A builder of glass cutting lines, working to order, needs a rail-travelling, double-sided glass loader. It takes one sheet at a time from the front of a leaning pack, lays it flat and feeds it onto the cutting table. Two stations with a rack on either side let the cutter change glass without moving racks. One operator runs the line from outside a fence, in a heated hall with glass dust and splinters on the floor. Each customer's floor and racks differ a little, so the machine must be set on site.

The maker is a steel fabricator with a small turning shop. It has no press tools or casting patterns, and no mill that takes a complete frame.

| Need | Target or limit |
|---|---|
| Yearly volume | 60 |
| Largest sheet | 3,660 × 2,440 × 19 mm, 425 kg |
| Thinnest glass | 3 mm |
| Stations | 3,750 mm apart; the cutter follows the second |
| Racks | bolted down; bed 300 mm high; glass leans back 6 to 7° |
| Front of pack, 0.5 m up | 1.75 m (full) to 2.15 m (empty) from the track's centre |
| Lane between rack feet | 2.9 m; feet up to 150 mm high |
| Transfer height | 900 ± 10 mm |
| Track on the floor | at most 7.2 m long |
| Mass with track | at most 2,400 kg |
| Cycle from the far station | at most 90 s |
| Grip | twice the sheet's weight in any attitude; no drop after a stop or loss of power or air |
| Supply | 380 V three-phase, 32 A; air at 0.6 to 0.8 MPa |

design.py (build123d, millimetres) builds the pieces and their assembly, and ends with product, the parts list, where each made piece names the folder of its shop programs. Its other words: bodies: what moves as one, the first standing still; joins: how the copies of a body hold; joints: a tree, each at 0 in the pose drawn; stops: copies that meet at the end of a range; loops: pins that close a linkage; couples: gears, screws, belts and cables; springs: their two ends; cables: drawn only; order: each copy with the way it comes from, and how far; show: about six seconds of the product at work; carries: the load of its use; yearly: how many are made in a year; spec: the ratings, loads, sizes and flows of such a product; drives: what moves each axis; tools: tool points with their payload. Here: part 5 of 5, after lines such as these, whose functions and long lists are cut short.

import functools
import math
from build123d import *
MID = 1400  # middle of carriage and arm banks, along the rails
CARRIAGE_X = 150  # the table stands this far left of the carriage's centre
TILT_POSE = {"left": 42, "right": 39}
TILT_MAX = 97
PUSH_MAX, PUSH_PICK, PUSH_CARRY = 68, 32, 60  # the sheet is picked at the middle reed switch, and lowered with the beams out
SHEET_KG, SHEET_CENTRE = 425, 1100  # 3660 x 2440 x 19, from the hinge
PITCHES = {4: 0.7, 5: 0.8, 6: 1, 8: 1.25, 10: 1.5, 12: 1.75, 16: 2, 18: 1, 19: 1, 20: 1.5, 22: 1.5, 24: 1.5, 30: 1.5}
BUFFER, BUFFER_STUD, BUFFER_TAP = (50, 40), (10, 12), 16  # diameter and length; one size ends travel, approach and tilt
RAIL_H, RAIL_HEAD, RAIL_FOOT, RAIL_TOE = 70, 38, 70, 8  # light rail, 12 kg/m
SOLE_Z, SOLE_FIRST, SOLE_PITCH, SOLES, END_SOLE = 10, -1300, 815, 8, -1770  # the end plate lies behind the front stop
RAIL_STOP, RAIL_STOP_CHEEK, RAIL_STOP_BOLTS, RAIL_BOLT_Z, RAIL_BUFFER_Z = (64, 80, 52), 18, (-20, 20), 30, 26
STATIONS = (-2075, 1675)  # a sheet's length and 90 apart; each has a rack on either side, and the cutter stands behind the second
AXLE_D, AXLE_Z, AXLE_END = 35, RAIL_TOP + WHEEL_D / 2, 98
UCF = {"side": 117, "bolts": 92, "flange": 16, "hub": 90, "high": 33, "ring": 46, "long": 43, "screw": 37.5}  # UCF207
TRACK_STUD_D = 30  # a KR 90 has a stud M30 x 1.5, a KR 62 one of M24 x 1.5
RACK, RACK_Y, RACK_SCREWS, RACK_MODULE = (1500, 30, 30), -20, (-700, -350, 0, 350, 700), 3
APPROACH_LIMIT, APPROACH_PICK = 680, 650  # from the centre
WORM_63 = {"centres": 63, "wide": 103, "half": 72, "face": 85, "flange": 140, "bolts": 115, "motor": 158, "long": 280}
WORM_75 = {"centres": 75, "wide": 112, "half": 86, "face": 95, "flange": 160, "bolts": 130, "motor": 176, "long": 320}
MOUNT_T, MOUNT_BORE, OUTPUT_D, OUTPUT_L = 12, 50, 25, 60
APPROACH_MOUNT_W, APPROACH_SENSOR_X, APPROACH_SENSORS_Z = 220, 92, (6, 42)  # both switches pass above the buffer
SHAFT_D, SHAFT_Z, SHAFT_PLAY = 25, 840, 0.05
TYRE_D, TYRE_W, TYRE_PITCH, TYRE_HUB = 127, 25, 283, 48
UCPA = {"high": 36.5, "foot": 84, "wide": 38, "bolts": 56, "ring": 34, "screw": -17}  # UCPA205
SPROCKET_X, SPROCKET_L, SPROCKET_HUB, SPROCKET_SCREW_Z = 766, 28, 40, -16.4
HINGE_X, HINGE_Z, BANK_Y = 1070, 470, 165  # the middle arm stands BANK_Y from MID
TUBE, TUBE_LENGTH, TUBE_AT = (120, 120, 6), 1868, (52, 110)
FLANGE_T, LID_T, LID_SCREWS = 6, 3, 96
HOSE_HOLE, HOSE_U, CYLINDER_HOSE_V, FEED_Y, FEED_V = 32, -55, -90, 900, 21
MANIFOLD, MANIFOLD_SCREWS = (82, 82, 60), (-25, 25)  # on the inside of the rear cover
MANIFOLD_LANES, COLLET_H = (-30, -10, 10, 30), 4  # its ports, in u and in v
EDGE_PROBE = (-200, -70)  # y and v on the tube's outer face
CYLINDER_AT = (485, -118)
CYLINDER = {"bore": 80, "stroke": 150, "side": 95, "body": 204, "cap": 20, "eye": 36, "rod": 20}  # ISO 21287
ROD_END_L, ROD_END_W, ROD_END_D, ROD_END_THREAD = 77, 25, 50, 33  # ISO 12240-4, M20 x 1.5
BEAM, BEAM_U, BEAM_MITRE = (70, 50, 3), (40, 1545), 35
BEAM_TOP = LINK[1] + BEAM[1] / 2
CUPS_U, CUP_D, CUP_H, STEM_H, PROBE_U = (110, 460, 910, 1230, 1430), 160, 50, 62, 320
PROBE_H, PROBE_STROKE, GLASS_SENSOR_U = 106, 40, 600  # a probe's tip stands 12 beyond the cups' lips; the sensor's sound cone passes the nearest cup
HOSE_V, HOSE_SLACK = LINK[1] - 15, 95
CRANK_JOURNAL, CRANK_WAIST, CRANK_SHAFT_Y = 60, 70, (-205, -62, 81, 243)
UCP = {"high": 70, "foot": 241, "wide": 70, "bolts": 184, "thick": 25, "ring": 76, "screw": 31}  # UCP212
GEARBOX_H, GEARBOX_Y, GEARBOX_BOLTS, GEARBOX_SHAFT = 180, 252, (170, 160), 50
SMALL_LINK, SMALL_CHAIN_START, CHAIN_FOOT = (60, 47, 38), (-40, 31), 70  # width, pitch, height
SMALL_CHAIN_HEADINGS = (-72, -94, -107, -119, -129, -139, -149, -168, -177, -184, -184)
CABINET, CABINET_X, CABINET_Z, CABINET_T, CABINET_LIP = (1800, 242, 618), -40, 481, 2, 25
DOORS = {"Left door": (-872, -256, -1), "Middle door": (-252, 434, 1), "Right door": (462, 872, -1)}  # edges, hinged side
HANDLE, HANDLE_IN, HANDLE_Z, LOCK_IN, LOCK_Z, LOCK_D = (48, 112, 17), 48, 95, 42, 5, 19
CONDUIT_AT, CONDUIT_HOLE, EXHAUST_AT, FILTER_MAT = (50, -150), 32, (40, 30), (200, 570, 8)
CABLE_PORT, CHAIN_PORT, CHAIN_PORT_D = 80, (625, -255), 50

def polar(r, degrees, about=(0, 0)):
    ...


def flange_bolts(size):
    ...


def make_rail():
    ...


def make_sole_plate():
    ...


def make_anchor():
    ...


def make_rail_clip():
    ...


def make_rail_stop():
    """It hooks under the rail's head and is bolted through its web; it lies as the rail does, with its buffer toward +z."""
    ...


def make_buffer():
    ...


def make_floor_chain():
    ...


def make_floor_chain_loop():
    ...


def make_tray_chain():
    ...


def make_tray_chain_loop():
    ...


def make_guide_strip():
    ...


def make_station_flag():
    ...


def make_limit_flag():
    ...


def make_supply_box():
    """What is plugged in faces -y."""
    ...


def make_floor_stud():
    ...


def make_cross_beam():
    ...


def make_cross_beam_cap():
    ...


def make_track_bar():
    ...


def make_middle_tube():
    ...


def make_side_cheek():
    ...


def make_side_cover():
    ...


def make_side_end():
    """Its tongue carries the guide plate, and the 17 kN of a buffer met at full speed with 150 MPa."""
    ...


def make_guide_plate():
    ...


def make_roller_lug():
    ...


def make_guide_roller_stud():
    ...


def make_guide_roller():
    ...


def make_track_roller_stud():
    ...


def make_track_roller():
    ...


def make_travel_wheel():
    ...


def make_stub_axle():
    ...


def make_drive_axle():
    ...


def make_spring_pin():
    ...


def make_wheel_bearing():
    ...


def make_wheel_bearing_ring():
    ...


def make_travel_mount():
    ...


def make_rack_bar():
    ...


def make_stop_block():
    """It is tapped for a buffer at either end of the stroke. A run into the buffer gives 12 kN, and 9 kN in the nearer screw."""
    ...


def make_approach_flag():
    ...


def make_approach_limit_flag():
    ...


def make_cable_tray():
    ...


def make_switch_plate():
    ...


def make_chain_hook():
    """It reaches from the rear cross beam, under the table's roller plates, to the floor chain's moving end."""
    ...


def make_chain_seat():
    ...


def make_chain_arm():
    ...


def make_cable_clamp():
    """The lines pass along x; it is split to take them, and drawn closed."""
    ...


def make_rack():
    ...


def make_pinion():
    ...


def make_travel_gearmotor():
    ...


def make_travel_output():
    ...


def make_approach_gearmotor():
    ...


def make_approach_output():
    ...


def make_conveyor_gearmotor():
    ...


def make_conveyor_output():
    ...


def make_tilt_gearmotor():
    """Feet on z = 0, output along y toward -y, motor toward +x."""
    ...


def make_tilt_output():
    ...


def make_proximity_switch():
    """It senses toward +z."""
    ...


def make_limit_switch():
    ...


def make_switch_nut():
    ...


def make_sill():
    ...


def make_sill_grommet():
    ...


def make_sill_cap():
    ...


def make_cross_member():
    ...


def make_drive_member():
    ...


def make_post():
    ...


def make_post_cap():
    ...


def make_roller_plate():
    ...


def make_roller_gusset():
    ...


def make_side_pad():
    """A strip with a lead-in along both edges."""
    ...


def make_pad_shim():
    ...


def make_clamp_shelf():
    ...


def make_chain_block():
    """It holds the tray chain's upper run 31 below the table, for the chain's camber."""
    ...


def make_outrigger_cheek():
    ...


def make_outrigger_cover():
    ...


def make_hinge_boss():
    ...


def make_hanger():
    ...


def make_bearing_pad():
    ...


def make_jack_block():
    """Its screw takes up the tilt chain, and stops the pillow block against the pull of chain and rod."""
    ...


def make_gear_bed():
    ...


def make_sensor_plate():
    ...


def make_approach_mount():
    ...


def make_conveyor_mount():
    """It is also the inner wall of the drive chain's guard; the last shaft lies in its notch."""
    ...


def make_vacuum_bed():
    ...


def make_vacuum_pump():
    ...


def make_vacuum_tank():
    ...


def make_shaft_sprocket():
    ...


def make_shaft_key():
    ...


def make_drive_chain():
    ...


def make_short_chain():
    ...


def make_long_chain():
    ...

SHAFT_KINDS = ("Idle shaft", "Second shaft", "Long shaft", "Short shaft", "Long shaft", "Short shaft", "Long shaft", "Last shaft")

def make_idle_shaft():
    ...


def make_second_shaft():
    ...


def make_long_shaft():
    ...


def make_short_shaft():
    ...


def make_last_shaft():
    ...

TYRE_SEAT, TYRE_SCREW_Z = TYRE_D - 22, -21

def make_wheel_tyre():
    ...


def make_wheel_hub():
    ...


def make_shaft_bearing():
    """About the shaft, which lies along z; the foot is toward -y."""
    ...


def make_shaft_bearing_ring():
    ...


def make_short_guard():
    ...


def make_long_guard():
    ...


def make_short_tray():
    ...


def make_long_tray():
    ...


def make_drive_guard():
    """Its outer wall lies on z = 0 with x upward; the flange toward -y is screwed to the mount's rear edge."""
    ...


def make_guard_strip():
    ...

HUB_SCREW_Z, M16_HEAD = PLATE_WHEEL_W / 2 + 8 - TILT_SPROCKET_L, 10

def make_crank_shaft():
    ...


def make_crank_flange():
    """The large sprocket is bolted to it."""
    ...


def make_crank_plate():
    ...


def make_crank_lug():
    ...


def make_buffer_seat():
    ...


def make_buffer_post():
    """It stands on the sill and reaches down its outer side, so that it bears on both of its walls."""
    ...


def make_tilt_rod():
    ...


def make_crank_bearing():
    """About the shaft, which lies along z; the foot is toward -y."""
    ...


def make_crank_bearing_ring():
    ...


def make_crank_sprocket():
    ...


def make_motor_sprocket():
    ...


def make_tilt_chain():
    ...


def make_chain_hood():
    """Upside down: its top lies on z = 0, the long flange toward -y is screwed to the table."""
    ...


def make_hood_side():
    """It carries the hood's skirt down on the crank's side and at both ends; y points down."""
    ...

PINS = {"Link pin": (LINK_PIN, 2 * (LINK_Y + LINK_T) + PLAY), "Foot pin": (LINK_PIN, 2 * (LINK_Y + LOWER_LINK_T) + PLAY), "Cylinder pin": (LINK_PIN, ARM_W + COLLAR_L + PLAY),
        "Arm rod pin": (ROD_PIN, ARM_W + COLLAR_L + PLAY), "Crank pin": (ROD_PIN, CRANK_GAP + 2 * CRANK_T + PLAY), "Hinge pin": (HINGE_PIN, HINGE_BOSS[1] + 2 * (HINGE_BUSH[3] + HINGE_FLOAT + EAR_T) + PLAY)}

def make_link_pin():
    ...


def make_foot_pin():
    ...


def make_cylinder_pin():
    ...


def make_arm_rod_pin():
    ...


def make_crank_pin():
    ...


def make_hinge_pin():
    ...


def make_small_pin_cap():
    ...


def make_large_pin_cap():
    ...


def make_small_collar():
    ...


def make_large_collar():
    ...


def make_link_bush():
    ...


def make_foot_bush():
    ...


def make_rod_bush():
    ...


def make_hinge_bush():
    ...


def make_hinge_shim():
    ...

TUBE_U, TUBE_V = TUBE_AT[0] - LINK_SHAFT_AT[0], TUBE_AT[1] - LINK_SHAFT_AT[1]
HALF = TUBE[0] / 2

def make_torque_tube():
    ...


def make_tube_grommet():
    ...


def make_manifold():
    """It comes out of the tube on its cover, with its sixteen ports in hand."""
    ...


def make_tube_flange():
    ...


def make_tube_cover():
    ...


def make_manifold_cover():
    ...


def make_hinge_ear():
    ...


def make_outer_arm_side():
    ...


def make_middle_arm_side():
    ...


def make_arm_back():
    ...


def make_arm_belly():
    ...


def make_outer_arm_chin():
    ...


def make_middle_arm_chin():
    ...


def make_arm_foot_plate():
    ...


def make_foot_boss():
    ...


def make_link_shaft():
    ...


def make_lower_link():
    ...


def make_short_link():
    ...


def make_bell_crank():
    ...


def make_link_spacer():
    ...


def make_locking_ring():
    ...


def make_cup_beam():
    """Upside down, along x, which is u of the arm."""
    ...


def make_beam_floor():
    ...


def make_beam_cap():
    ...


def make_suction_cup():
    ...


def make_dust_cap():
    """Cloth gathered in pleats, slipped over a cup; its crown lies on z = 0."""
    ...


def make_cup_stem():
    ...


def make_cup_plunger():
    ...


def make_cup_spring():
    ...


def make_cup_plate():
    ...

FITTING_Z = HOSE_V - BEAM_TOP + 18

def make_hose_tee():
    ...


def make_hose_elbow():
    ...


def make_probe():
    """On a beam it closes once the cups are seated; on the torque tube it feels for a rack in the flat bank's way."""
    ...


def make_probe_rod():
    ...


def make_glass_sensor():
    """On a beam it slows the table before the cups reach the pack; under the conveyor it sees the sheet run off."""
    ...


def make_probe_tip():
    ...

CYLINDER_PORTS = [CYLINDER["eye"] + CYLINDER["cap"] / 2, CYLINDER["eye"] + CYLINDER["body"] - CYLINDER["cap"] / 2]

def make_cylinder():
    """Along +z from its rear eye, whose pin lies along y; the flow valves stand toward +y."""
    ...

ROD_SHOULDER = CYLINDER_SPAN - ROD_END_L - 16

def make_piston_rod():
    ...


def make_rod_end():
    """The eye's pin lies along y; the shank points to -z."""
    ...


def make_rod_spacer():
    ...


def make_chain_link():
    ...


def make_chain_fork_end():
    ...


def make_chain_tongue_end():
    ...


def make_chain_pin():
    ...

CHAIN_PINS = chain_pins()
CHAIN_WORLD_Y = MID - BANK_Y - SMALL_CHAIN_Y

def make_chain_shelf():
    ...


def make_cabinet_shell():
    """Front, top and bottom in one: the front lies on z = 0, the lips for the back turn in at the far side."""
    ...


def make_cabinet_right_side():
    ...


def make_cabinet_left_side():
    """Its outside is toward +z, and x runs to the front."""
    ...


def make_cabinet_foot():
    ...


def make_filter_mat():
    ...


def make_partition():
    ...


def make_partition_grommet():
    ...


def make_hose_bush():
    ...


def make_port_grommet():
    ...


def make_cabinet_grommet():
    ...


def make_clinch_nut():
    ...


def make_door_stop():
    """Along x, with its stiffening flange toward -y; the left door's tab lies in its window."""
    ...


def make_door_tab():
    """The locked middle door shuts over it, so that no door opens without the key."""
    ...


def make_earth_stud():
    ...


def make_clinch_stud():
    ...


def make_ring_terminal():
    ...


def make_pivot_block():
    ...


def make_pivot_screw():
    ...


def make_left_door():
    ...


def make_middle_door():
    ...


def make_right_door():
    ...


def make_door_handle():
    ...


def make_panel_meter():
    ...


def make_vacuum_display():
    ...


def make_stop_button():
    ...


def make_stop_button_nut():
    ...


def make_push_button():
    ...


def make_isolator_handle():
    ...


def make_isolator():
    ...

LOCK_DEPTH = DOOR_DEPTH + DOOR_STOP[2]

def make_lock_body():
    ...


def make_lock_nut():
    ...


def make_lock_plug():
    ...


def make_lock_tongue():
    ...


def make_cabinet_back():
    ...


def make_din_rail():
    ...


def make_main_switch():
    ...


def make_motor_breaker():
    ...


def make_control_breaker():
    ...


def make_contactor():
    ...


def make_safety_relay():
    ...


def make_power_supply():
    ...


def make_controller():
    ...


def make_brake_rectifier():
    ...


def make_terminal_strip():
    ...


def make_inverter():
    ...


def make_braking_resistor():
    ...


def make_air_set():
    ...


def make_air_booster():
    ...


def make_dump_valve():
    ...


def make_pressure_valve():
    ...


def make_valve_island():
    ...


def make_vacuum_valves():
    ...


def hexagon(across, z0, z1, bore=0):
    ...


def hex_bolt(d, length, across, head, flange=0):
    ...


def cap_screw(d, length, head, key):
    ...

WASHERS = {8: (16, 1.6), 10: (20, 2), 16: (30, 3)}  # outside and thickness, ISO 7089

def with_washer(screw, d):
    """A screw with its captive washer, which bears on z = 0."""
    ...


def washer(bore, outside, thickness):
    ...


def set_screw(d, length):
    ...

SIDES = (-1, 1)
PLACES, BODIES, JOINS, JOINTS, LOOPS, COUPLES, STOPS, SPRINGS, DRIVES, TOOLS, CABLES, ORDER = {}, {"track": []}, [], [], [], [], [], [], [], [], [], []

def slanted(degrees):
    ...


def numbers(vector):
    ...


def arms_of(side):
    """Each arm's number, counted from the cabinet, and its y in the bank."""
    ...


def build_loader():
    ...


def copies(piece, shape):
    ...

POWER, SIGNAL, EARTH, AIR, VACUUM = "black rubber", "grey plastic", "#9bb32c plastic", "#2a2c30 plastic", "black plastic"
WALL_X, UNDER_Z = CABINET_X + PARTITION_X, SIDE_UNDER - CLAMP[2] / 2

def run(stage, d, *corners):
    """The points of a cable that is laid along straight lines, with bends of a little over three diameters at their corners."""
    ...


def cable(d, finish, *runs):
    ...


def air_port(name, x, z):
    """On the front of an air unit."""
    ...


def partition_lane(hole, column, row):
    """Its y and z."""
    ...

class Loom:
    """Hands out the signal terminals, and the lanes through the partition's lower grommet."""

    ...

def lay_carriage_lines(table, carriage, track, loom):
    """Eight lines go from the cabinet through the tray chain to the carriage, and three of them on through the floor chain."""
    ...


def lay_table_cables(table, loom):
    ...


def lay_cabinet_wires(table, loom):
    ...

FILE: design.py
def lay_bank_hoses(table, bank, side, loom):
    """Vacuum, two air lines and a sensor cable go to the manifold in the torque tube, and from there through the arms.

    Each has 150 to spare in the tube, so that the manifold is plugged outside it: drawn taut
    """
    front, right = (-1, 0) if side == "left" else (1, 1)
    inner, under = TUBE_U + HALF, TUBE_V - HALF - SMALL_LINK[2] / 2
    ports_y = -front * (TUBE_LENGTH / 2 + FLANGE_T - MANIFOLD[2] - COLLET_H)

    def from_manifold(column, row, y):
        u, v = TUBE_U + MANIFOLD_LANES[column], TUBE_V + MANIFOLD_LANES[row]
        return [Vector(u, ports_y, v), Vector(u, y, v)]

    lines = ((8, AIR, air_port("Valve island", 52 * right - 39, -35), -15, -FEED_V), (6, SIGNAL, None, -5, -FEED_V), (10, VACUUM, air_port("Vacuum valves", 50 * right - 25, -20), 5, FEED_V), (8, AIR, air_port("Valve island", 52 * right - 13, -35), 15, FEED_V))
    for k, (d, finish, valve, lane, v) in enumerate(lines):
        y, pair = front * FEED_Y, 10 * (k % 2) - 5
        if right:
            x, low, last, deep = CABINET_X + CHAIN_PORT[0] - lane, CABINET_Z + CHAIN_PORT[1], CHAIN_PINS[-1], 70 + 12 * k
            start = [valve, (valve.X, deep, valve.Z), (x, deep, low)] if valve else loom.to_the_right()
            start += [] if valve else [(WALL_X + 40, *start[-1][1:]), (x, start[-1][1], low)]
            lead = run(table, d, *start, (x, CHAIN_WORLD_Y - lane, low), (x + 60, CHAIN_WORLD_Y - lane, last[1]), (last[0] - 25, CHAIN_WORLD_Y - lane, last[1]))
            for n, way in reversed(list(enumerate(SMALL_CHAIN_HEADINGS))):
                x, z = polar(SMALL_LINK[1] / 2, way, CHAIN_PINS[n])
                lead.append(table.on(f"chain link {n + 1}").spot((x, CHAIN_WORLD_Y - lane, z), -slanted(way)))
        else:
            deep, low = partition_lane(0, (-1, 2, 0, 1)[k], -2)
            start = valve or loom.start()
            start = [start, (start.X, deep, start.Z) if valve else (start.X, start.Y, low), (start.X, deep, low)]
            bush = Vector(CABINET_X - CABINET[0] / 2, CABINET[1] / 2 + CONDUIT_AT[0] + pair, CABINET_Z + CONDUIT_AT[1] + v / 3.5)
            x = -HINGE_X + 40 + pair
            lead = run(table, d, *start, (-850, deep, low), (-850, bush.Y, bush.Z), (x, bush.Y, bush.Z), (x - 60, 380, bush.Z), (x - 90, 560, 400 + v), (x - 90, 640 + lane, 440 + v / 3))
        out, level, (port, straight) = inner + 34 + (v + FEED_V) / 2, TUBE_V + v + (v < 0) * 4, from_manifold(1, k, 0)
        cable(d, finish, lead, run(bank, d, (-100 if right else -70, y + lane, under), (out, y + lane, under), (out, y + pair, level), (port.X + pair, y + pair, level), straight, port))

    for n, y in arms_of(side):
        beam, far = bank.on(f"{side} beam {n}"), y + front * HOSE_SLACK  # a loop in the tube pays out as the beam swings forward
        lines = [(8, VACUUM, 3, n - 1, 0, [(CUPS_U[0] - 20, y, HOSE_V)])]
        lines += [(4, SIGNAL, 2, 2 + k, 8 * s, [(80, y + 11 * s, HOSE_V), (u - 70, y + 11 * s, HOSE_V), (u - 30, y, HOSE_V + 7), (u, y, HOSE_V + 7), (u, y, BEAM_TOP - 20)])
                  for k, (s, u) in enumerate(zip(SIDES, (PROBE_U, GLASS_SENSOR_U))) if n == 3]
        for d, finish, column, row, shift, end in lines:
            port, turn = from_manifold(column, row, far + shift)
            cable(d, finish, run(bank, d, port, turn, (HOSE_U, turn.Y, turn.Z), (HOSE_U, y + shift, turn.Z), (HOSE_U, y + shift, 75), (-20, y + shift, 75)),
                  run(beam, d, (BEAM_U[0], y + shift, HOSE_V), (BEAM_U[0] + 10, y + shift, HOSE_V), *end))
        for u0, u1 in zip(CUPS_U, CUPS_U[1:]):
            cable(8, VACUUM, run(beam, 8, (u0 + 20, y, HOSE_V), (u1 - 20, y, HOSE_V)))
        if y:
            barrel, (u, v), reed = bank.on(f"{side} cylinder {n}"), CYLINDER_AT, CYLINDER["eye"] + CYLINDER["cap"] + 30
            for k, along in enumerate(CYLINDER_PORTS):
                lane, valve_v = y + 9 * k - 4.5, v + front * (14 * k - 7)
                cable(8, AIR, run(bank, 8, *from_manifold(0, n - 1 + k, lane), (TUBE_U + 30, lane, CYLINDER_HOSE_V - 3), (60, lane, CYLINDER_HOSE_V - 3), (310, lane, -60), (350, lane, valve_v - 8), (400, y - front * 64, valve_v), (440, y - front * 64, valve_v)),
                      run(barrel, 8, (u - 5, y - front * 64, valve_v), (u + along - 9, y - front * 64, valve_v)))
            cable(4, SIGNAL, run(bank, 4, *from_manifold(2, n // 2, y), (TUBE_U + 35, y, CYLINDER_HOSE_V + 7), (60, y, CYLINDER_HOSE_V + 7), (330, y, -50), (370, y, v - 32), (420, y + front * 50, v - 32), (450, y + front * 50, v - 32)),
                  run(barrel, 4, (u + 30, y + front * 50, v - 32), (u + reed, y + front * 50, v - 32), (u + reed, y + front * 50, v - 11)))
    cable(4, SIGNAL, run(bank, 4, *from_manifold(3, 3, EDGE_PROBE[0]), (TUBE_U - 10, *EDGE_PROBE), (TUBE_U - HALF + 20, *EDGE_PROBE)))


def lay_cables(shop, banks):
    table, loom = shop.on("table"), Loom()
    lay_carriage_lines(table, shop.on("carriage", Pos(CARRIAGE_X, MID, 0)), shop, loom)
    lay_table_cables(table, loom)
    for side, bank in banks.items():
        lay_bank_hoses(table, bank, side, loom)
    lay_cabinet_wires(table, loom)


build_loader()

if __name__ == "__main__":
    assembly = Compound(children=[
        *copies("Anchor", make_anchor()),  # Anchor
        *copies("Sole plate", make_sole_plate()),  # Sole plate
        *copies("Rail", make_rail()),  # Rail
        *copies("Rail clip", make_rail_clip()),  # Rail clip
        *copies("Nut M12", hexagon(18, 0, 10.8, 12)),  # Nut M12
        *copies("Rail stop", make_rail_stop()),  # Rail stop
        *copies("Bolt M12x50", hex_bolt(12, 50, 18, 7.5)),  # Bolt M12x50
        *copies("Buffer", make_buffer()),  # Buffer
        *copies("Floor stud", make_floor_stud()),  # Floor stud
        *copies("Guide strip", make_guide_strip()),  # Guide strip
        *copies("Nut M8", hexagon(13, 0, 6.8, 8)),  # Nut M8
        *copies("Station flag", make_station_flag()),  # Station flag
        *copies("Limit flag", make_limit_flag()),  # Limit flag
        *copies("Floor chain", make_floor_chain()),  # Floor chain
        *copies("Supply box", make_supply_box()),  # Supply box
        *copies("Middle tube", make_middle_tube()),  # Middle tube
        *copies("Side cheek", make_side_cheek()),  # Side cheek
        *copies("Side cover", make_side_cover()),  # Side cover
        *copies("Cross beam", make_cross_beam()),  # Cross beam
        *copies("Track bar", make_track_bar()),  # Track bar
        *copies("Cross beam cap", make_cross_beam_cap()),  # Cross beam cap
        *copies("Roller lug", make_roller_lug()),  # Roller lug
        *copies("Side end", make_side_end()),  # Side end
        *copies("Guide plate", make_guide_plate()),  # Guide plate
        *copies("Rack bar", make_rack_bar()),  # Rack bar
        *copies("Approach flag", make_approach_flag()),  # Approach flag
        *copies("Approach limit flag", make_approach_limit_flag()),  # Approach limit flag
        *copies("Cable tray", make_cable_tray()),  # Cable tray
        *copies("Switch plate", make_switch_plate()),  # Switch plate
        *copies("Chain hook", make_chain_hook()),  # Chain hook
        *copies("Chain seat", make_chain_seat()),  # Chain seat
        *copies("Chain arm", make_chain_arm()),  # Chain arm
        *copies("Travel mount", make_travel_mount()),  # Travel mount
        *copies("Earth stud", make_earth_stud()),  # Earth stud
        *copies("Ring terminal", make_ring_terminal()),  # Ring terminal
        *copies("Toothed washer", washer(6.4, 11, 0.7)),  # Toothed washer
        *copies("Nut M6", hexagon(10, 0, 5.2, 6)),  # Nut M6
        *copies("Wheel bearing", make_wheel_bearing()),  # Wheel bearing
        *copies("Wheel bearing ring", make_wheel_bearing_ring()),  # Wheel bearing ring
        *copies("Bolt M12x30", hex_bolt(12, 30, 18, 7.5)),  # Bolt M12x30
        *copies("Travel wheel", make_travel_wheel()),  # Travel wheel
        *copies("Stub axle", make_stub_axle()),  # Stub axle
        *copies("Spring pin", make_spring_pin()),  # Spring pin
        *copies("Set screw M8x6", set_screw(8, 6)),  # Set screw M8x6
        *copies("Travel gearmotor", make_travel_gearmotor()),  # Travel gearmotor
        *copies("Travel output", make_travel_output()),  # Travel output
        *copies("Flange bolt M8x25", hex_bolt(8, 25, 13, 8, 17.9)),  # Flange bolt M8x25
        *copies("Locking ring", make_locking_ring()),  # Locking ring
        *copies("Drive axle", make_drive_axle()),  # Drive axle
        *copies("Proximity switch", make_proximity_switch()),  # Proximity switch
        *copies("Switch nut", make_switch_nut()),  # Switch nut
        *copies("Limit switch", make_limit_switch()),  # Limit switch
        *copies("Tray chain", make_tray_chain()),  # Tray chain
        *copies("Cable clamp", make_cable_clamp()),  # Cable clamp
        *copies("Cap screw M5x30", cap_screw(5, 30, 8.5, 4)),  # Cap screw M5x30
        *copies("Guide roller stud", make_guide_roller_stud()),  # Guide roller stud
        *copies("Guide roller", make_guide_roller()),  # Guide roller
        *copies("Thin nut M24", hexagon(36, 0, 12, 24)),  # Thin nut M24
        *copies("Set screw M8x30", set_screw(8, 30)),  # Set screw M8x30
        *copies("Thin nut M8", hexagon(13, 0, 4, 8)),  # Thin nut M8
        *copies("Track roller stud", make_track_roller_stud()),  # Track roller stud
        *copies("Track roller", make_track_roller()),  # Track roller
        *copies("Thin nut M30", hexagon(46, 0, 15, 30)),  # Thin nut M30
        *copies("Floor chain loop", make_floor_chain_loop()),  # Floor chain loop
        *copies("Cap screw M5x12", cap_screw(5, 12, 8.5, 4)),  # Cap screw M5x12
        *copies("Sill", make_sill()),  # Sill
        *copies("Cross member", make_cross_member()),  # Cross member
        *copies("Drive member", make_drive_member()),  # Drive member
        *copies("Sill cap", make_sill_cap()),  # Sill cap
        *copies("Hanger", make_hanger()),  # Hanger
        *copies("Post", make_post()),  # Post
        *copies("Post cap", make_post_cap()),  # Post cap
        *copies("Short tray", make_short_tray()),  # Short tray
        *copies("Long tray", make_long_tray()),  # Long tray
        *copies("Chain shelf", make_chain_shelf()),  # Chain shelf
        *copies("Outrigger cheek", make_outrigger_cheek()),  # Outrigger cheek
        *copies("Outrigger cover", make_outrigger_cover()),  # Outrigger cover
        *copies("Hinge boss", make_hinge_boss()),  # Hinge boss
        *copies("Bearing pad", make_bearing_pad()),  # Bearing pad
        *copies("Jack block", make_jack_block()),  # Jack block
        *copies("Gear bed", make_gear_bed()),  # Gear bed
        *copies("Sensor plate", make_sensor_plate()),  # Sensor plate
        *copies("Buffer seat", make_buffer_seat()),  # Buffer seat
        *copies("Buffer post", make_buffer_post()),  # Buffer post
        *copies("Roller plate", make_roller_plate()),  # Roller plate
        *copies("Roller gusset", make_roller_gusset()),  # Roller gusset
        *copies("Approach mount", make_approach_mount()),  # Approach mount
        *copies("Conveyor mount", make_conveyor_mount()),  # Conveyor mount
        *copies("Guard strip", make_guard_strip()),  # Guard strip
        *copies("Clamp shelf", make_clamp_shelf()),  # Clamp shelf
        *copies("Chain block", make_chain_block()),  # Chain block
        *copies("Vacuum bed", make_vacuum_bed()),  # Vacuum bed
        *copies("Hinge bush", make_hinge_bush()),  # Hinge bush
        *copies("Pad shim", make_pad_shim()),  # Pad shim
        *copies("Side pad", make_side_pad()),  # Side pad
        *copies("Washer screw M8x30", with_washer(cap_screw(8, 30, 13, 6), 8)),  # Washer screw M8x30
        *copies("Glass sensor", make_glass_sensor()),  # Glass sensor
        *copies("Sill grommet", make_sill_grommet()),  # Sill grommet
        *copies("Approach gearmotor", make_approach_gearmotor()),  # Approach gearmotor
        *copies("Approach output", make_approach_output()),  # Approach output
        *copies("Pinion", make_pinion()),  # Pinion
        *copies("Set screw M6x10", set_screw(6, 10)),  # Set screw M6x10
        *copies("Tray chain loop", make_tray_chain_loop()),  # Tray chain loop
        *copies("Rack", make_rack()),  # Rack
        *copies("Cap screw M8x35", cap_screw(8, 35, 13, 6)),  # Cap screw M8x35
        *copies("Stop block", make_stop_block()),  # Stop block
        *copies("Cap screw M12x100", cap_screw(12, 100, 18, 10)),  # Cap screw M12x100
        *copies("Vacuum pump", make_vacuum_pump()),  # Vacuum pump
        *copies("Bolt M8x16", hex_bolt(8, 16, 13, 5.3)),  # Bolt M8x16
        *copies("Vacuum tank", make_vacuum_tank()),  # Vacuum tank
        *copies("Bolt M16x45", hex_bolt(16, 45, 24, M16_HEAD)),  # Bolt M16x45
        *copies("Thin nut M16", hexagon(24, 0, 8, 16)),  # Thin nut M16
        *copies("Crank shaft", make_crank_shaft()),  # Crank shaft
        *copies("Crank flange", make_crank_flange()),  # Crank flange
        *copies("Crank plate", make_crank_plate()),  # Crank plate
        *copies("Crank lug", make_crank_lug()),  # Crank lug
        *copies("Crank sprocket", make_crank_sprocket()),  # Crank sprocket
        *copies("Washer bolt M16x45", with_washer(hex_bolt(16, 45, 24, M16_HEAD), 16)),  # Washer bolt M16x45
        *copies("Washer bolt M16x70", with_washer(hex_bolt(16, 70, 24, M16_HEAD), 16)),  # Washer bolt M16x70

        *copies("Crank bearing", make_crank_bearing()),  # Crank bearing
        *copies("Crank bearing ring", make_crank_bearing_ring()),  # Crank bearing ring
        *copies("Set screw M10x10", set_screw(10, 10)),  # Set screw M10x10
        *copies("Tilt gearmotor", make_tilt_gearmotor()),  # Tilt gearmotor
        *copies("Tilt output", make_tilt_output()),  # Tilt output
        *copies("Motor sprocket", make_motor_sprocket()),  # Motor sprocket
        *copies("Set screw M10x16", set_screw(10, 16)),  # Set screw M10x16
        *copies("Tilt chain", make_tilt_chain()),  # Tilt chain
        *copies("Chain hood", make_chain_hood()),  # Chain hood
        *copies("Hood side", make_hood_side()),  # Hood side
        *copies("Cap screw M5x8", cap_screw(5, 8, 8.5, 4)),  # Cap screw M5x8
        *copies("Conveyor gearmotor", make_conveyor_gearmotor()),  # Conveyor gearmotor
        *copies("Conveyor output", make_conveyor_output()),  # Conveyor output
        *copies("Shaft sprocket", make_shaft_sprocket()),  # Shaft sprocket
        *copies("Set screw M6x6", set_screw(6, 6)),  # Set screw M6x6
        *copies("Idle shaft", make_idle_shaft()),  # Idle shaft
        *copies("Wheel hub", make_wheel_hub()),  # Wheel hub
        *copies("Wheel tyre", make_wheel_tyre()),  # Wheel tyre
        *copies("Shaft bearing", make_shaft_bearing()),  # Shaft bearing
        *copies("Shaft bearing ring", make_shaft_bearing_ring()),  # Shaft bearing ring
        *copies("Washer bolt M10x25", with_washer(hex_bolt(10, 25, 16, 6.4), 10)),  # Washer bolt M10x25
        *copies("Second shaft", make_second_shaft()),  # Second shaft
        *copies("Shaft key", make_shaft_key()),  # Shaft key
        *copies("Long shaft", make_long_shaft()),  # Long shaft
        *copies("Short shaft", make_short_shaft()),  # Short shaft
        *copies("Last shaft", make_last_shaft()),  # Last shaft
        *copies("Drive chain", make_drive_chain()),  # Drive chain
        *copies("Drive guard", make_drive_guard()),  # Drive guard
        *copies("Cap screw M5x10", cap_screw(5, 10, 8.5, 4)),  # Cap screw M5x10
        *copies("Short chain", make_short_chain()),  # Short chain
        *copies("Short guard", make_short_guard()),  # Short guard
        *copies("Long chain", make_long_chain()),  # Long chain
        *copies("Long guard", make_long_guard()),  # Long guard
        *copies("Torque tube", make_torque_tube()),  # Torque tube
        *copies("Tube flange", make_tube_flange()),  # Tube flange
        *copies("Hinge ear", make_hinge_ear()),  # Hinge ear
        *copies("Outer arm side", make_outer_arm_side()),  # Outer arm side
        *copies("Foot boss", make_foot_boss()),  # Foot boss
        *copies("Small collar", make_small_collar()),  # Small collar
        *copies("Large collar", make_large_collar()),  # Large collar
        *copies("Arm foot plate", make_arm_foot_plate()),  # Arm foot plate
        *copies("Arm belly", make_arm_belly()),  # Arm belly
        *copies("Outer arm chin", make_outer_arm_chin()),  # Outer arm chin
        *copies("Arm back", make_arm_back()),  # Arm back
        *copies("Middle arm side", make_middle_arm_side()),  # Middle arm side
        *copies("Middle arm chin", make_middle_arm_chin()),  # Middle arm chin
        *copies("Tube grommet", make_tube_grommet()),  # Tube grommet
        *copies("Manifold", make_manifold()),  # Manifold
        *copies("Manifold cover", make_manifold_cover()),  # Manifold cover
        *copies("Cap screw M6x12", cap_screw(6, 12, 10, 5)),  # Cap screw M6x12
        *copies("Tube cover", make_tube_cover()),  # Tube cover
        *copies("Cap screw M6x10", cap_screw(6, 10, 10, 5)),  # Cap screw M6x10
        *copies("Probe", make_probe()),  # Probe
        *copies("Probe rod", make_probe_rod()),  # Probe rod
        *copies("Probe tip", make_probe_tip()),  # Probe tip
        *copies("Foot bush", make_foot_bush()),  # Foot bush
        *copies("Lower link", make_lower_link()),  # Lower link
        *copies("Link bush", make_link_bush()),  # Link bush
        *copies("Link shaft", make_link_shaft()),  # Link shaft
        *copies("Bell crank", make_bell_crank()),  # Bell crank
        *copies("Link spacer", make_link_spacer()),  # Link spacer
        *copies("Link pin", make_link_pin()),  # Link pin
        *copies("Small pin cap", make_small_pin_cap()),  # Small pin cap
        *copies("Cap screw M8x16", cap_screw(8, 16, 13, 6)),  # Cap screw M8x16
        *copies("Cylinder", make_cylinder()),  # Cylinder
        *copies("Piston rod", make_piston_rod()),  # Piston rod
        *copies("Thin nut M20", hexagon(30, 0, 10, 20)),  # Thin nut M20
        *copies("Rod end", make_rod_end()),  # Rod end
        *copies("Cylinder pin", make_cylinder_pin()),  # Cylinder pin
        *copies("Rod spacer", make_rod_spacer()),  # Rod spacer
        *copies("Set screw M5x10", set_screw(5, 10)),  # Set screw M5x10
        *copies("Cup beam", make_cup_beam()),  # Cup beam
        *copies("Beam floor", make_beam_floor()),  # Beam floor
        *copies("Beam cap", make_beam_cap()),  # Beam cap
        *copies("Cup plate", make_cup_plate()),  # Cup plate
        *copies("Cup stem", make_cup_stem()),  # Cup stem
        *copies("Cup plunger", make_cup_plunger()),  # Cup plunger
        *copies("Cup spring", make_cup_spring()),  # Cup spring
        *copies("Hose tee", make_hose_tee()),  # Hose tee
        *copies("Suction cup", make_suction_cup()),  # Suction cup
        *copies("Hose elbow", make_hose_elbow()),  # Hose elbow
        *copies("Foot pin", make_foot_pin()),  # Foot pin
        *copies("Short link", make_short_link()),  # Short link
        *copies("Tilt rod", make_tilt_rod()),  # Tilt rod
        *copies("Rod bush", make_rod_bush()),  # Rod bush
        *copies("Crank pin", make_crank_pin()),  # Crank pin
        *copies("Set screw M8x16", set_screw(8, 16)),  # Set screw M8x16
        *copies("Large pin cap", make_large_pin_cap()),  # Large pin cap
        *copies("Hinge shim", make_hinge_shim()),  # Hinge shim
        *copies("Hinge pin", make_hinge_pin()),  # Hinge pin
        *copies("Arm rod pin", make_arm_rod_pin()),  # Arm rod pin
        *copies("Chain fork end", make_chain_fork_end()),  # Chain fork end
        *copies("Chain link", make_chain_link()),  # Chain link
        *copies("Chain pin", make_chain_pin()),  # Chain pin
        *copies("Chain tongue end", make_chain_tongue_end()),  # Chain tongue end
        *copies("Cabinet back", make_cabinet_back()),  # Cabinet back
        *copies("Clinch stud", make_clinch_stud()),  # Clinch stud
        *copies("Cabinet grommet", make_cabinet_grommet()),  # Cabinet grommet
        *copies("Isolator handle", make_isolator_handle()),  # Isolator handle
        *copies("Isolator", make_isolator()),  # Isolator
        *copies("DIN rail", make_din_rail()),  # DIN rail
        *copies("Cap screw M4x5", cap_screw(4, 5, 7, 3)),  # Cap screw M4x5
        *copies("Main switch", make_main_switch()),  # Main switch
        *copies("Contactor", make_contactor()),  # Contactor
        *copies("Motor breaker", make_motor_breaker()),  # Motor breaker
        *copies("Control breaker", make_control_breaker()),  # Control breaker
        *copies("Safety relay", make_safety_relay()),  # Safety relay
        *copies("Power supply", make_power_supply()),  # Power supply
        *copies("Controller", make_controller()),  # Controller
        *copies("Brake rectifier", make_brake_rectifier()),  # Brake rectifier
        *copies("Terminal strip", make_terminal_strip()),  # Terminal strip
        *copies("Inverter", make_inverter()),  # Inverter
        *copies("Cap screw M4x8", cap_screw(4, 8, 7, 3)),  # Cap screw M4x8
        *copies("Braking resistor", make_braking_resistor()),  # Braking resistor
        *copies("Air set", make_air_set()),  # Air set
        *copies("Air booster", make_air_booster()),  # Air booster
        *copies("Dump valve", make_dump_valve()),  # Dump valve
        *copies("Pressure valve", make_pressure_valve()),  # Pressure valve
        *copies("Valve island", make_valve_island()),  # Valve island
        *copies("Vacuum valves", make_vacuum_valves()),  # Vacuum valves
        *copies("Washer bolt M10x16", with_washer(hex_bolt(10, 16, 16, 6.4), 10)),  # Washer bolt M10x16
        *copies("Port grommet", make_port_grommet()),  # Port grommet
        *copies("Cabinet shell", make_cabinet_shell()),  # Cabinet shell
        *copies("Partition", make_partition()),  # Partition
        *copies("Door stop", make_door_stop()),  # Door stop
        *copies("Pivot block", make_pivot_block()),  # Pivot block
        *copies("Cabinet left side", make_cabinet_left_side()),  # Cabinet left side
        *copies("Cabinet right side", make_cabinet_right_side()),  # Cabinet right side
        *copies("Cabinet foot", make_cabinet_foot()),  # Cabinet foot
        *copies("Clinch nut", make_clinch_nut()),  # Clinch nut
        *copies("Partition grommet", make_partition_grommet()),  # Partition grommet
        *copies("Filter mat", make_filter_mat()),  # Filter mat
        *copies("Hose bush", make_hose_bush()),  # Hose bush
        *copies("Left door", make_left_door()),  # Left door
        *copies("Door tab", make_door_tab()),  # Door tab
        *copies("Pivot screw", make_pivot_screw()),  # Pivot screw
        *copies("Door handle", make_door_handle()),  # Door handle
        *copies("Panel meter", make_panel_meter()),  # Panel meter
        *copies("Stop button", make_stop_button()),  # Stop button
        *copies("Stop button nut", make_stop_button_nut()),  # Stop button nut
        *copies("Push button", make_push_button()),  # Push button
        *copies("Push button nut", make_stop_button_nut()),  # Push button nut
        *copies("Vacuum display", make_vacuum_display()),  # Vacuum display
        *copies("Middle door", make_middle_door()),  # Middle door
        *copies("Lock body", make_lock_body()),  # Lock body
        *copies("Lock plug", make_lock_plug()),  # Lock plug
        *copies("Lock nut", make_lock_nut()),  # Lock nut
        *copies("Lock tongue", make_lock_tongue()),  # Lock tongue
        *copies("Cap screw M5x6", cap_screw(5, 6, 8.5, 4)),  # Cap screw M5x6
        *copies("Right door", make_right_door()),  # Right door
        *copies("Dust cap", make_dust_cap()),  # Dust cap
    ])

WHITE, ORANGE, BLACK, GREY, ZINC = "#d8d8d2 paint", "#e8532c paint", "black paint", "#7d858c paint", "zinc steel"
S235, S355, C45, DC01 = "mild steel S235", "structural steel S355", "steel C45", "steel DC01"
MADE = {
    (S235, WHITE): ("Cross beam", "Cross beam cap", "Middle tube", "Side cheek", "Side cover", "Side end", "Guide plate", "Roller lug", "Travel mount", "Rack bar", "Approach flag", "Cable tray", "Chain arm",
                    "Sill", "Sill cap", "Cross member", "Drive member", "Post", "Post cap", "Short tray", "Long tray", "Roller plate", "Roller gusset", "Outrigger cheek", "Outrigger cover", "Hinge boss", "Hanger",
                    "Chain shelf", "Clamp shelf", "Bearing pad", "Jack block", "Gear bed", "Sensor plate", "Approach mount", "Conveyor mount", "Guard strip", "Vacuum bed", "Tube flange", "Tube cover", "Foot boss",
                    "Pivot block", "Door stop", "Door tab", "Approach limit flag", "Switch plate", "Chain hook", "Chain seat", "Chain block", "Buffer seat", "Buffer post", "Crank lug", "Manifold cover", "Cabinet foot"),
    (S355, WHITE): ("Track bar", "Torque tube", "Hinge ear", "Outer arm side", "Middle arm side", "Arm back", "Arm belly", "Outer arm chin", "Middle arm chin", "Arm foot plate", "Crank shaft", "Crank flange", "Crank plate",
                    "Small collar", "Large collar"),
    (S355, BLACK): ("Tilt rod",),
    (S235, ORANGE): ("Cup beam", "Beam floor", "Beam cap"),
    (S355, ZINC): ("Lower link",),
    (S235, GREY): ("Guide strip", "Station flag", "Limit flag"),
    (S235, ZINC): ("Sole plate", "Stop block", "Pad shim", "Short link", "Bell crank", "Link spacer", "Small pin cap", "Large pin cap", "Rod spacer", "Cup plate"),
    (C45, ZINC): tuple(PINS),
    (C45, "chrome"): tuple(dict.fromkeys(SHAFT_KINDS)),
    ("hardened shaft steel", "chrome"): ("Link shaft",),
    (C45, "blackened steel"): ("Travel wheel", "Stub axle"),
    (C45, "bright steel"): ("Drive axle",),  # ground h9 and oiled: no coat, since it slides through all its bores
    (DC01, WHITE): ("Short guard", "Long guard", "Drive guard", "Chain hood", "Hood side", "Cabinet shell", "Cabinet left side", "Cabinet right side", "Cabinet back", "Partition", *DOORS),
    ("acetal (POM)", "black plastic"): ("Side pad",),
}


def bought(name, finish, grams, material="steel", threads=()):
    return {"bought": name, "finish": finish, "grams": grams, "material": material, **({"threads": list(threads)} if threads else {})}


def thread(d, start, end, male=False):
    return {"male": male, "d": d, "pitch": PITCHES[d], "from": list(start), "to": list(end)}


def stud(d, z0, z1):
    return thread(d, (0, 0, z0), (0, 0, z1), True)


def flange_threads(size):
    return [thread(8, (x, y, 0), (x, y, -14)) for x, y in flange_bolts(size)]


def hub_thread(d, hub, bore, z, way=1):
    return [thread(d, (0, way * hub / 2, z), (0, way * bore / 2, z))]


TRAVEL_MOTOR = "worm gearmotor size 75, 25:1, brake motor 1.1 kW 380 V 2.8 A, 150 N m, hollow shaft 35, with incremental encoder 24 V"
APPROACH_MOTOR = "worm gearmotor size 63, 30:1, brake motor 0.75 kW 380 V 2 A, 115 N m, keyed shaft 25, with incremental encoder 24 V"
CONVEYOR_MOTOR = "worm gearmotor size 63, 20:1, motor 0.75 kW 380 V 2 A, 80 N m, keyed shaft 25"
TILT_MOTOR = "helical-bevel gearmotor size 77, 113:1, brake motor 2.2 kW 380 V 5 A, 1510 N m, brake 40 N m, keyed shaft 50"
AIR_CYLINDER = "compact air cylinder ISO 21287 80 x 150, extended rod M20 x 1.5, with bushed rear eye, three reed switches, flow valves and 5:1 pilot checks with hand bleed, 5020 N at 10 bar"
RACK_SET = "rack and pinion set, module 3, rack 30 x 30 x 1500, pinion 25 teeth"
UNITS = {"UCF": "flanged bearing unit UCF207 with grub screws", "UCPA": "tapped-base pillow block UCPA205 with grub screws", "UCP": "pillow block UCP212 with grub screws",
         "guide": "stud track roller 62 x 29, short stud M24 x 1.5", "track": "stud track roller 90 x 35, short stud M30 x 1.5", "wheel": "conveyor wheel 127 x 25, bore 25, polyurethane on nylon",
         "probe": "spring-rod touch switch M16, stroke 40, 24 V", "stem": "spring plunger for a suction cup, hollow, M16, stroke 18", "wide chain": "energy chain 32 x 80, pitch 55, radius 100, with strain relief in both end brackets",
         "isolator": "main isolator switch, 3 poles, 32 A 380 V, with padlockable handle, for a 22 mm hole", "lock": "cam lock 19, quarter turn", "button": "illuminated push button 22 mm, 24 V", "stop": "emergency stop button 22 mm, two break contacts", "chain": "energy chain 28 x 44, pitch 47"}
BOUGHT = {
    "Rail": bought("light rail 12 kg/m, 6.4 m, drilled for its end stops", "#c9c5b6 paint", 78000),
    "Anchor": bought("chemical anchor stud M12 with levelling nut", ZINC, 65, threads=[stud(12, SOLE_Z, 58)]),
    "Floor stud": bought("wedge anchor stud M8", ZINC, 7, threads=[stud(8, 2, 16)]),
    "Rail clip": bought("rail clip for 12 kg/m rail", ZINC, 190),
    "Rail stop": bought("bolt-on end stop for 12 kg/m rail", "#c9c5b6 paint", 2700, threads=[thread(BUFFER_STUD[0], *[(0, RAIL_H + RAIL_BUFFER_Z, RAIL_STOP[1] / 2 - z) for z in (0, BUFFER_TAP)])]),
    "Buffer": bought("polyurethane buffer 50 x 40 with bonded steel face, stud M10, 150 J at 17 kN", "black rubber", 130, "rubber", [stud(BUFFER_STUD[0], 0, -BUFFER_STUD[1])]),
    "Floor chain": bought(UNITS["wide chain"] + ", 115 links: the lying run", "#222426 plastic", 7700, "PA6-GF30"),
    "Floor chain loop": bought(UNITS["wide chain"] + ", 115 links: the bend and the upper run", "#222426 plastic", 2100, "PA6-GF30"),
    "Tray chain": bought(UNITS["wide chain"] + ", 25 links: the lying run", "#222426 plastic", 1100, "PA6-GF30"),
    "Tray chain loop": bought(UNITS["wide chain"] + ", 25 links: the bend and the upper run", "#222426 plastic", 1200, "PA6-GF30"),
    "Supply box": bought("floor supply box with 32 A five-pole inlet 380 V, air coupling with lock-off valve, and socket for console and gate", "grey plastic", 1700, "PC"),
    "Guide roller stud": bought(UNITS["guide"], "blackened steel", 330, threads=[stud(24, -12, -32)]),
    "Guide roller": bought(UNITS["guide"], "bright steel", 450),
    "Track roller stud": bought(UNITS["track"], "bright steel", 440, threads=[stud(TRACK_STUD_D, -12, -32)]),
    "Track roller": bought(UNITS["track"], "blackened steel", 1400),
    "Spring pin": bought("spring pin ISO 8752 8 x 60", "blackened steel", 14, "spring steel"),
    "Wheel bearing": bought(UNITS["UCF"], BLACK, 1250, "cast iron"),
    "Wheel bearing ring": bought(UNITS["UCF"], "blackened steel", 260, threads=hub_thread(8, UCF["ring"], AXLE_D, UCF["screw"])),
    "Rack": bought(RACK_SET, "blackened steel", 9400),
    "Pinion": bought(RACK_SET, "blackened steel", 1050, threads=hub_thread(6, 50, OUTPUT_D, -RACK[1] / 2 - 6.5, -1)),
    "Travel gearmotor": bought(TRAVEL_MOTOR, GREY, 25000, "aluminium", flange_threads(WORM_75)),
    "Travel output": bought(TRAVEL_MOTOR, "steel", 2600),
    "Approach gearmotor": bought(APPROACH_MOTOR, GREY, 18000, "aluminium", flange_threads(WORM_63)),
    "Approach output": bought(APPROACH_MOTOR, "steel", 1800),
    "Conveyor gearmotor": bought(CONVEYOR_MOTOR, GREY, 16000, "aluminium", flange_threads(WORM_63)),
    "Conveyor output": bought(CONVEYOR_MOTOR, "steel", 1800),
    "Tilt gearmotor": bought(TILT_MOTOR, GREY, 86000, "cast iron"),
    "Tilt output": bought(TILT_MOTOR, "steel", 7000),
    "Proximity switch": bought("inductive proximity switch M18, 8 mm, 24 V", "nickel", 70, "brass", [stud(18, -8, 52)]),
    "Limit switch": bought("inductive proximity switch M18, 8 mm, 24 V, break contact", "nickel", 70, "brass", [stud(18, -8, 52)]),
    "Glass sensor": bought("ultrasonic sensor M16, 50 to 600 mm, 24 V", "nickel", 45, "brass", [stud(16, 0, -20)]),
    "Switch nut": bought("lock nut M18 x 1", "nickel", 8, "brass", [thread(18, (0, 0, 0), (0, 0, 4))]),
    "Vacuum pump": bought("rotary vane vacuum pump 20 m3/h, 0.75 kW 380 V, with filter and check valve", GREY, 21000, "cast iron"),
    "Vacuum tank": bought("vacuum tank 12 l with foot", GREY, 7000),
    "Shaft sprocket": bought("sprocket 08B-1, 14 teeth, bore 25, keyway 8", "steel", 220, threads=hub_thread(6, SPROCKET_HUB, SHAFT_D, SPROCKET_SCREW_Z)),
    "Shaft key": bought("parallel key DIN 6885 A 8 x 7 x 25", "steel", 10),
    "Drive chain": bought("roller chain 08B-1, 66 pitches", "blackened steel", 580),
    "Short chain": bought("roller chain 08B-1, 68 pitches", "blackened steel", 600),
    "Long chain": bought("roller chain 08B-1, 84 pitches", "blackened steel", 740),
    "Wheel hub": bought(UNITS["wheel"], "black plastic", 170, "PA6", hub_thread(6, TYRE_HUB, SHAFT_D, TYRE_SCREW_Z)),
    "Wheel tyre": bought(UNITS["wheel"], "#f0652f plastic", 110, "TPU"),
    "Shaft bearing": bought(UNITS["UCPA"], BLACK, 620, "cast iron", [thread(10, (s * UCPA["bolts"] / 2, -UCPA["high"], 0), (s * UCPA["bolts"] / 2, 15 - UCPA["high"], 0)) for s in SIDES]),
    "Shaft bearing ring": bought(UNITS["UCPA"], "blackened steel", 130, threads=hub_thread(6, UCPA["ring"], SHAFT_D, UCPA["screw"])),
    "Crank bearing": bought(UNITS["UCP"], BLACK, 4000, "cast iron"),
    "Crank bearing ring": bought(UNITS["UCP"], "blackened steel", 700, threads=hub_thread(10, UCP["ring"], CRANK_JOURNAL, UCP["screw"])),
    "Crank sprocket": bought("plate wheel 16B-2, 45 teeth, bore 60, six holes 17 on a circle of 130", "blackened steel", 33000),
    "Motor sprocket": bought("sprocket 16B-2, 15 teeth, bore 50, keyway 14", "blackened steel", 3100, threads=hub_thread(10, 90, GEARBOX_SHAFT, HUB_SCREW_Z)),
    "Tilt chain": bought("roller chain 16B-2, 60 pitches, closed round 15 and 45 teeth", "blackened steel", 8200),
    "Link bush": bought("flanged self-lubricating bush 20 x 24 x 12, bronze with graphite plugs", "bronze", 19, "bronze"),
    "Foot bush": bought("flanged self-lubricating bush 35 x 39 x 26, bronze with graphite plugs", "bronze", 60, "bronze"),
    "Rod bush": bought("flanged self-lubricating bush 30 x 38 x 20, bronze with graphite plugs", "bronze", 95, "bronze"),
    "Hinge bush": bought("flanged self-lubricating bush 40 x 46 x 30, bronze with graphite plugs", "bronze", 125, "bronze"),
    "Hinge shim": bought("shim rings DIN 988 40 x 50, pack of 2.5", "steel", 14),
    "Locking ring": bought("keyless locking ring 35 x 60 x 20, screw clamp, 750 N m", "bright steel", 320),
    "Suction cup": bought("vacuum suction cup 160, double lip, rubber on aluminium plate, M16", "black rubber", 620, "aluminium", [thread(16, (0, 0, 0), (0, 0, 15))]),
    "Dust cap": bought("elasticated dust cap for suction cup 160", "#1479c9 fabric", 60, "fabric"),
    "Manifold": bought("push-in distributor block for air and vacuum, with sensor box and a vacuum holding valve for each beam", "aluminium", 850, "aluminium", [thread(6, (u, 0, 0), (u, 0, 12)) for u in MANIFOLD_SCREWS]),
    "Cup stem": bought(UNITS["stem"], "bright steel", 115, threads=[stud(16, 0, -18), thread(10, (0, 0, -18), (0, 0, -9))]),
    "Cup plunger": bought(UNITS["stem"], "bright steel", 65, threads=[stud(16, STEM_H, STEM_H + 12)]),
    "Cup spring": bought("compression spring 2.5 x 26 x 66 free, ground ends, 5.1 N/mm", "bright steel", 20, "spring steel"),
    "Hose tee": bought("push-in tee for hose 8 with shut-off tap, M10", "black plastic", 22, "brass", [stud(10, 0, 7)]),
    "Hose elbow": bought("push-in elbow for hose 8 with shut-off tap, M10", "black plastic", 18, "brass", [stud(10, 0, 7)]),
    "Probe": bought(UNITS["probe"], "bright steel", 70, threads=[stud(16, 0, -20)]),
    "Probe rod": bought(UNITS["probe"], "bright steel", 40),
    "Probe tip": bought(UNITS["probe"], "#c8283c plastic", 18, "PA6"),
    "Cylinder": bought(AIR_CYLINDER, "anodised aluminium", 2700, "aluminium"),
    "Piston rod": bought(AIR_CYLINDER, "chrome", 850, threads=[stud(20, ROD_SHOULDER, ROD_SHOULDER + 40)]),
    "Rod end": bought("maintenance-free rod end ISO 12240-4, bore 20, female M20 x 1.5", ZINC, 400, threads=[thread(20, (0, 0, -ROD_END_L), (0, 0, ROD_END_THREAD - ROD_END_L))]),
    "Chain link": bought(UNITS["chain"] + ", link", "#1d1e20 plastic", 32, "PA6-GF30"),
    "Chain fork end": bought(UNITS["chain"] + ", fixed end", "#1d1e20 plastic", 30, "PA6-GF30"),
    "Chain tongue end": bought(UNITS["chain"] + ", moving end", "#1d1e20 plastic", 30, "PA6-GF30"),
    "Chain pin": bought(UNITS["chain"] + ", pin", "#e6c95a plastic", 1.5, "acetal (POM)"),
    "Sill grommet": bought("rubber grommet, hole 50, wall 5", "black rubber", 6, "rubber"),
    "Tube grommet": bought("rubber grommet, hole 32, wall 6", "black rubber", 4, "rubber"),
    "Cabinet grommet": bought("rubber grommet, hole 50, wall 4", "black rubber", 5, "rubber"),
    "Port grommet": bought("rubber grommet, hole 80, wall 14", "black rubber", 18, "rubber"),
    "Partition grommet": bought("rubber grommet, hole 80, wall 2", "black rubber", 8, "rubber"),
    "Filter mat": bought("dust mat G3 with a self-adhesive rim, 200 x 570 x 8", "white felt", 25, "felt"),
    "Cable clamp": bought("split strain relief block for eight lines", "black plastic", 170, "PP"),
    "Earth stud": bought("weld stud ISO 13918 M6 x 12, for the earth", "steel", 3, threads=[stud(6, 1, 11)]),
    "Ring terminal": bought("crimp ring terminal M6, 2.5 mm2, for the earth", "tin", 1.2, "copper"),
    "Toothed washer": bought("toothed lock washer DIN 6798 A 6.4", ZINC, 0.4, "spring steel"),
    "Clinch nut": {"bought": "CLINCH M5"},
    "Clinch stud": {"bought": "STUD M6x16"},
    "Hose bush": bought("clip-in hose bush, bore 26", "black plastic", 25, "PA6"),
    "Pivot screw": bought("shoulder screw 6 x 2.5, M5", "steel", 5, threads=[stud(5, 0, -9)]),
    "Door handle": bought("clip-in pocket handle 48 x 112", "black plastic", 30, "ABS"),
    "Panel meter": bought("snap-in panel voltmeter 96 x 96, 380 V", "dark grey plastic", 250, "ABS"),
    "Vacuum display": bought("snap-in digital vacuum switch 30 x 30, 24 V", "light grey plastic", 45, "ABS"),
    "Stop button": bought(UNITS["stop"], "red plastic", 60, "PA6", [stud(22, 0, -13)]),
    "Stop button nut": bought(UNITS["stop"], "grey plastic", 3, "PA6", [thread(22, (0, 0, 0), (0, 0, 6))]),
    "Push button": bought(UNITS["button"], "red plastic", 35, "PA6", [stud(22, 0, -13)]),
    "Push button nut": bought(UNITS["button"], "grey plastic", 3, "PA6", [thread(22, (0, 0, 0), (0, 0, 6))]),
    "Lock body": bought(UNITS["lock"], "chrome", 24, "zinc", [stud(LOCK_D, 0, -20)]),
    "Lock plug": bought(UNITS["lock"], "chrome", 26, "zinc", [thread(5, (0, 0, -LOCK_DEPTH - 2.8), (0, 0, 8 - LOCK_DEPTH))]),
    "Lock nut": bought(UNITS["lock"], ZINC, 3, threads=[thread(LOCK_D, (0, 0, 0), (0, 0, 3))]),
    "Lock tongue": bought(UNITS["lock"], ZINC, 17),
    "DIN rail": bought("top-hat rail 35 x 7.5 x 1000", ZINC, 340),
    "Isolator handle": bought(UNITS["isolator"], "red plastic", 70, "PA6", [stud(22, 0, -14)]),
    "Isolator": bought(UNITS["isolator"], "dark grey plastic", 210, "PA6", [thread(22, (0, 0, 0), (0, 0, 12))]),
    "Main switch": bought("main switch and breaker, 3 poles, 25 A", "light grey plastic", 380, "PA6"),
    "Motor breaker": bought("motor circuit breaker, 3 poles, set to its load, 10 A at most", "light grey plastic", 290, "PA6"),
    "Control breaker": bought("miniature circuit breaker, 2 poles, 4 A", "light grey plastic", 230, "PA6"),
    "Contactor": bought("contactor 25 A, coil 24 V", "dark grey plastic", 360, "PA6"),
    "Safety relay": bought("two-channel safety relay 24 V, four safety contacts and a signal contact", "yellow plastic", 190, "PA6"),
    "Power supply": bought("rail power supply 380 V to 24 V, 5 A", "aluminium", 620, "aluminium"),
    "Controller": bought("PLC 24 V, 40 inputs with two encoder counters, 24 outputs, analogue in and out, serial bus", "dark grey plastic", 550, "PC"),
    "Brake rectifier": bought("brake relay and rectifier 380 V, 1 A", "black plastic", 80, "PA6"),
    "Terminal strip": bought("40 rail terminals 4 mm2 with earth terminals", "grey plastic", 420, "PA6"),
    "Inverter": bought("frequency inverter 2.2 kW 380 V 5.5 A, 10 A peak, with cooling fan", "dark grey plastic", 1700, "PC"),
    "Braking resistor": bought("braking resistor 200 ohm 300 W, aluminium housed, with thermal switch", "aluminium", 700, "aluminium"),
    "Air booster": bought("air pressure booster 2:1 with regulator, 10 bar", "aluminium", 1500, "aluminium"),
    "Air set": bought("air filter with automatic drain, and regulator G3/8, 10 bar", "aluminium", 900, "aluminium"),
    "Dump valve": bought("two-channel safety dump valve with soft start G3/8, 24 V, vents when dead, 10 bar", "aluminium", 1000, "aluminium"),
    "Pressure valve": bought("proportional pressure valve G3/8, 0.5 to 10 bar, 24 V", "aluminium", 500, "aluminium"),
    "Valve island": bought("valve island, two 5/3 valves with exhausted centre, 24 V, 10 bar", "aluminium", 1100, "aluminium"),
    "Vacuum valves": bought("two 3/2 vacuum valves with blow-off, 24 V, latching", "aluminium", 1200, "aluminium"),
    **{f"Washer {kind} M{d}x{length}": bought(f"{head} M{d} x {length}, 8.8, with captive washer", ZINC, grams, threads=[stud(d, 0, WASHERS[d][1] - length)])
       for kind, head, d, length, grams in (("screw", "socket cap screw", 8, 30, 19), ("bolt", "hexagon bolt", 10, 16, 23), ("bolt", "hexagon bolt", 10, 25, 28),
                                            ("bolt", "hexagon bolt", 16, 45, 110), ("bolt", "hexagon bolt", 16, 70, 143))},
    "Flange bolt M8x25": bought("serrated flange bolt DIN 6921 M8 x 25", ZINC, 17, threads=[stud(8, 0, -25)]),
}
TAPPED = {"Approach mount": [thread(18, (APPROACH_SENSOR_X, z, 0), (APPROACH_SENSOR_X, z, MOUNT_T)) for z in APPROACH_SENSORS_Z]}
STANDARD = {"Bolt": "ISO4017", "Cap screw": "ISO4762", "Set screw": "ISO4026", "Nut": "ISO4032", "Thin nut": "ISO4035"}
# Every screw and nut of the drives, rollers, pins and cups is set in thread locker.
FASTENERS = {name: {"bought": f"{STANDARD[kind]} M{size}" + "x1.5" * (name in ("Thin nut M20", "Thin nut M24", "Thin nut M30")), "finish": "blackened steel" if name in ("Thin nut M24", "Thin nut M30") or kind == "Set screw" else ZINC}
             for name in PLACES for kind, _, size in [name.rpartition(" M")] if kind in STANDARD}

product = {
    "name": "Double-sided glass loader",
    "yearly": 60,
    "pieces": {**{name: {"folder": name.lower().replace(" ", "_"), "material": material, "finish": finish, **({"threads": TAPPED[name]} if name in TAPPED else {})} for (material, finish), names in MADE.items() for name in names}, **BOUGHT, **FASTENERS},
    "bodies": BODIES,
    "joins": JOINS,
    "joints": JOINTS,
    "loops": LOOPS,
    "couples": COUPLES,
    "stops": STOPS,
    "springs": SPRINGS,
    "drives": DRIVES,
    "tools": TOOLS,
    "carries": [{"on": [name for body, names in BODIES.items() if body.startswith("right beam") for name in names if name.startswith("Suction cup")], "newtons": round(9.81 * SHEET_KG)}],
    # Rails: 380 V three-phase with earth, 25 A, from the supply box through both energy chains to the padlockable isolator and the main switch; 24 V, 5 A from the power supply; air at 0.6 MPa from the box's lock-off valve; vacuum at -80 kPa.
    # Main switch - two contactors in series - four breakers - four inverters. The stop button, and by the console cable the fence's gate and the console's stop, open both channels of the safety relay.
    # It drops these contactors and the brakes, takes the 24 V from the valve island and the blow-off, lets the dump valve vent the cylinders' air, and tells the controller; the pilot checks then hold the beams.
    # The pump (2 A, its own breaker and the fifth contactor) and the controls are fed ahead of them, and the vacuum valves latch, so that a stop drops no sheet.
    # Travel (2.8 A), approach (2 A) and conveyor (2 A) motors: an inverter each. Tilt motors (5 A): the fourth inverter through two interlocked contactors, so that one bank swings at a time;
    # its resistor takes the 5 kJ of a sheet that is laid down. Four brakes: second control breaker - a rectifier each, switched by the controller - power strip - two cores of the motor's cable. The motors' fans sit on their own shafts.
    # Air: air set - booster - dump valve - pressure valve - valve island. The pressure valve gives 0.2 MPa for every stroke that is empty or that the sheet drives, so that the throttled side stays under 0.85 MPa,
    # and up to 1 MPa only to lift the sheet off its rack and off the cups' rest. At its midway switch, below 45 degrees of tilt, a loaded bank slows and puts its beams out; it goes on down once their reed switches say so.
    # Two encoders (travel, approach), homed on the station and centre flags; eight proximity switches, two limit switches, three glass sensors, four probes and twelve reed switches: controller inputs at 24 V, by the signal strip.
    # Two lit keys on the left door: the safety relay's reset, and a controller input that frees the cups by hand. Two vacuum switches: controller inputs. The cups have no flow checks, so one cup that leaks spoils the bank's vacuum and bars the lift; a holding valve keeps each beam's vacuum if the feed fails.
    # Motors are earthed through their cables; carriage, table, back, shell and each door by a wire of their own. A cable of several cores is drawn as one line
    # Arms, cranks, rack and the underside of the tilt chains run open: the loader works inside the line's fence. The console with screen, start, reset and jog keys is a cabinet of its own, plugged in at the supply box.
    "cables": CABLES,
    "order": ORDER,
    "show": [
        {"move": {"left tilt": -TILT_POSE["left"], "travel": STATIONS[0]}, "seconds": 0.8},
        {"move": {"right tilt": TILT_MAX - TILT_POSE["right"], "right push": PUSH_PICK}, "seconds": 0.8},
        {"move": {"approach": CARRIAGE_X + APPROACH_PICK}, "seconds": 0.5},
        {"move": {"right tilt": TILT_MAX - TILT_POSE["right"], "right push": 0}, "seconds": 0.4},
        {"move": {"approach": CARRIAGE_X}, "seconds": 0.5},
        {"move": {"right tilt": -TILT_POSE["right"], "right push": PUSH_CARRY}, "seconds": 1},
        {"move": {"right tilt": -TILT_POSE["right"], "right push": 0}, "seconds": 0.4},
        {"move": {"travel": STATIONS[-1]}, "seconds": 0.9},
        {"move": {"conveyor": 1080}, "seconds": 0.7, "steady": True},
        {"move": {"left tilt": TILT_MAX - TILT_POSE["left"], "left push": PUSH_PICK, "approach": CARRIAGE_X - APPROACH_PICK}, "seconds": 1},
    ],
    # The mass is an estimate: 1900 kg for the machine and 190 kg for its track.
    "spec": {"grams": 2090000, "volts": 380, "watts": 7800,
             "flows": [{"of": "air", "bar": 0.8, "bore": 5, "in": numbers((PLACES["Suction cup"][4] * Pos(0, 0, 30)).position), "out": numbers((PLACES["Hose elbow"][0] * Pos(-15, 0, FITTING_Z)).position)}]},
}
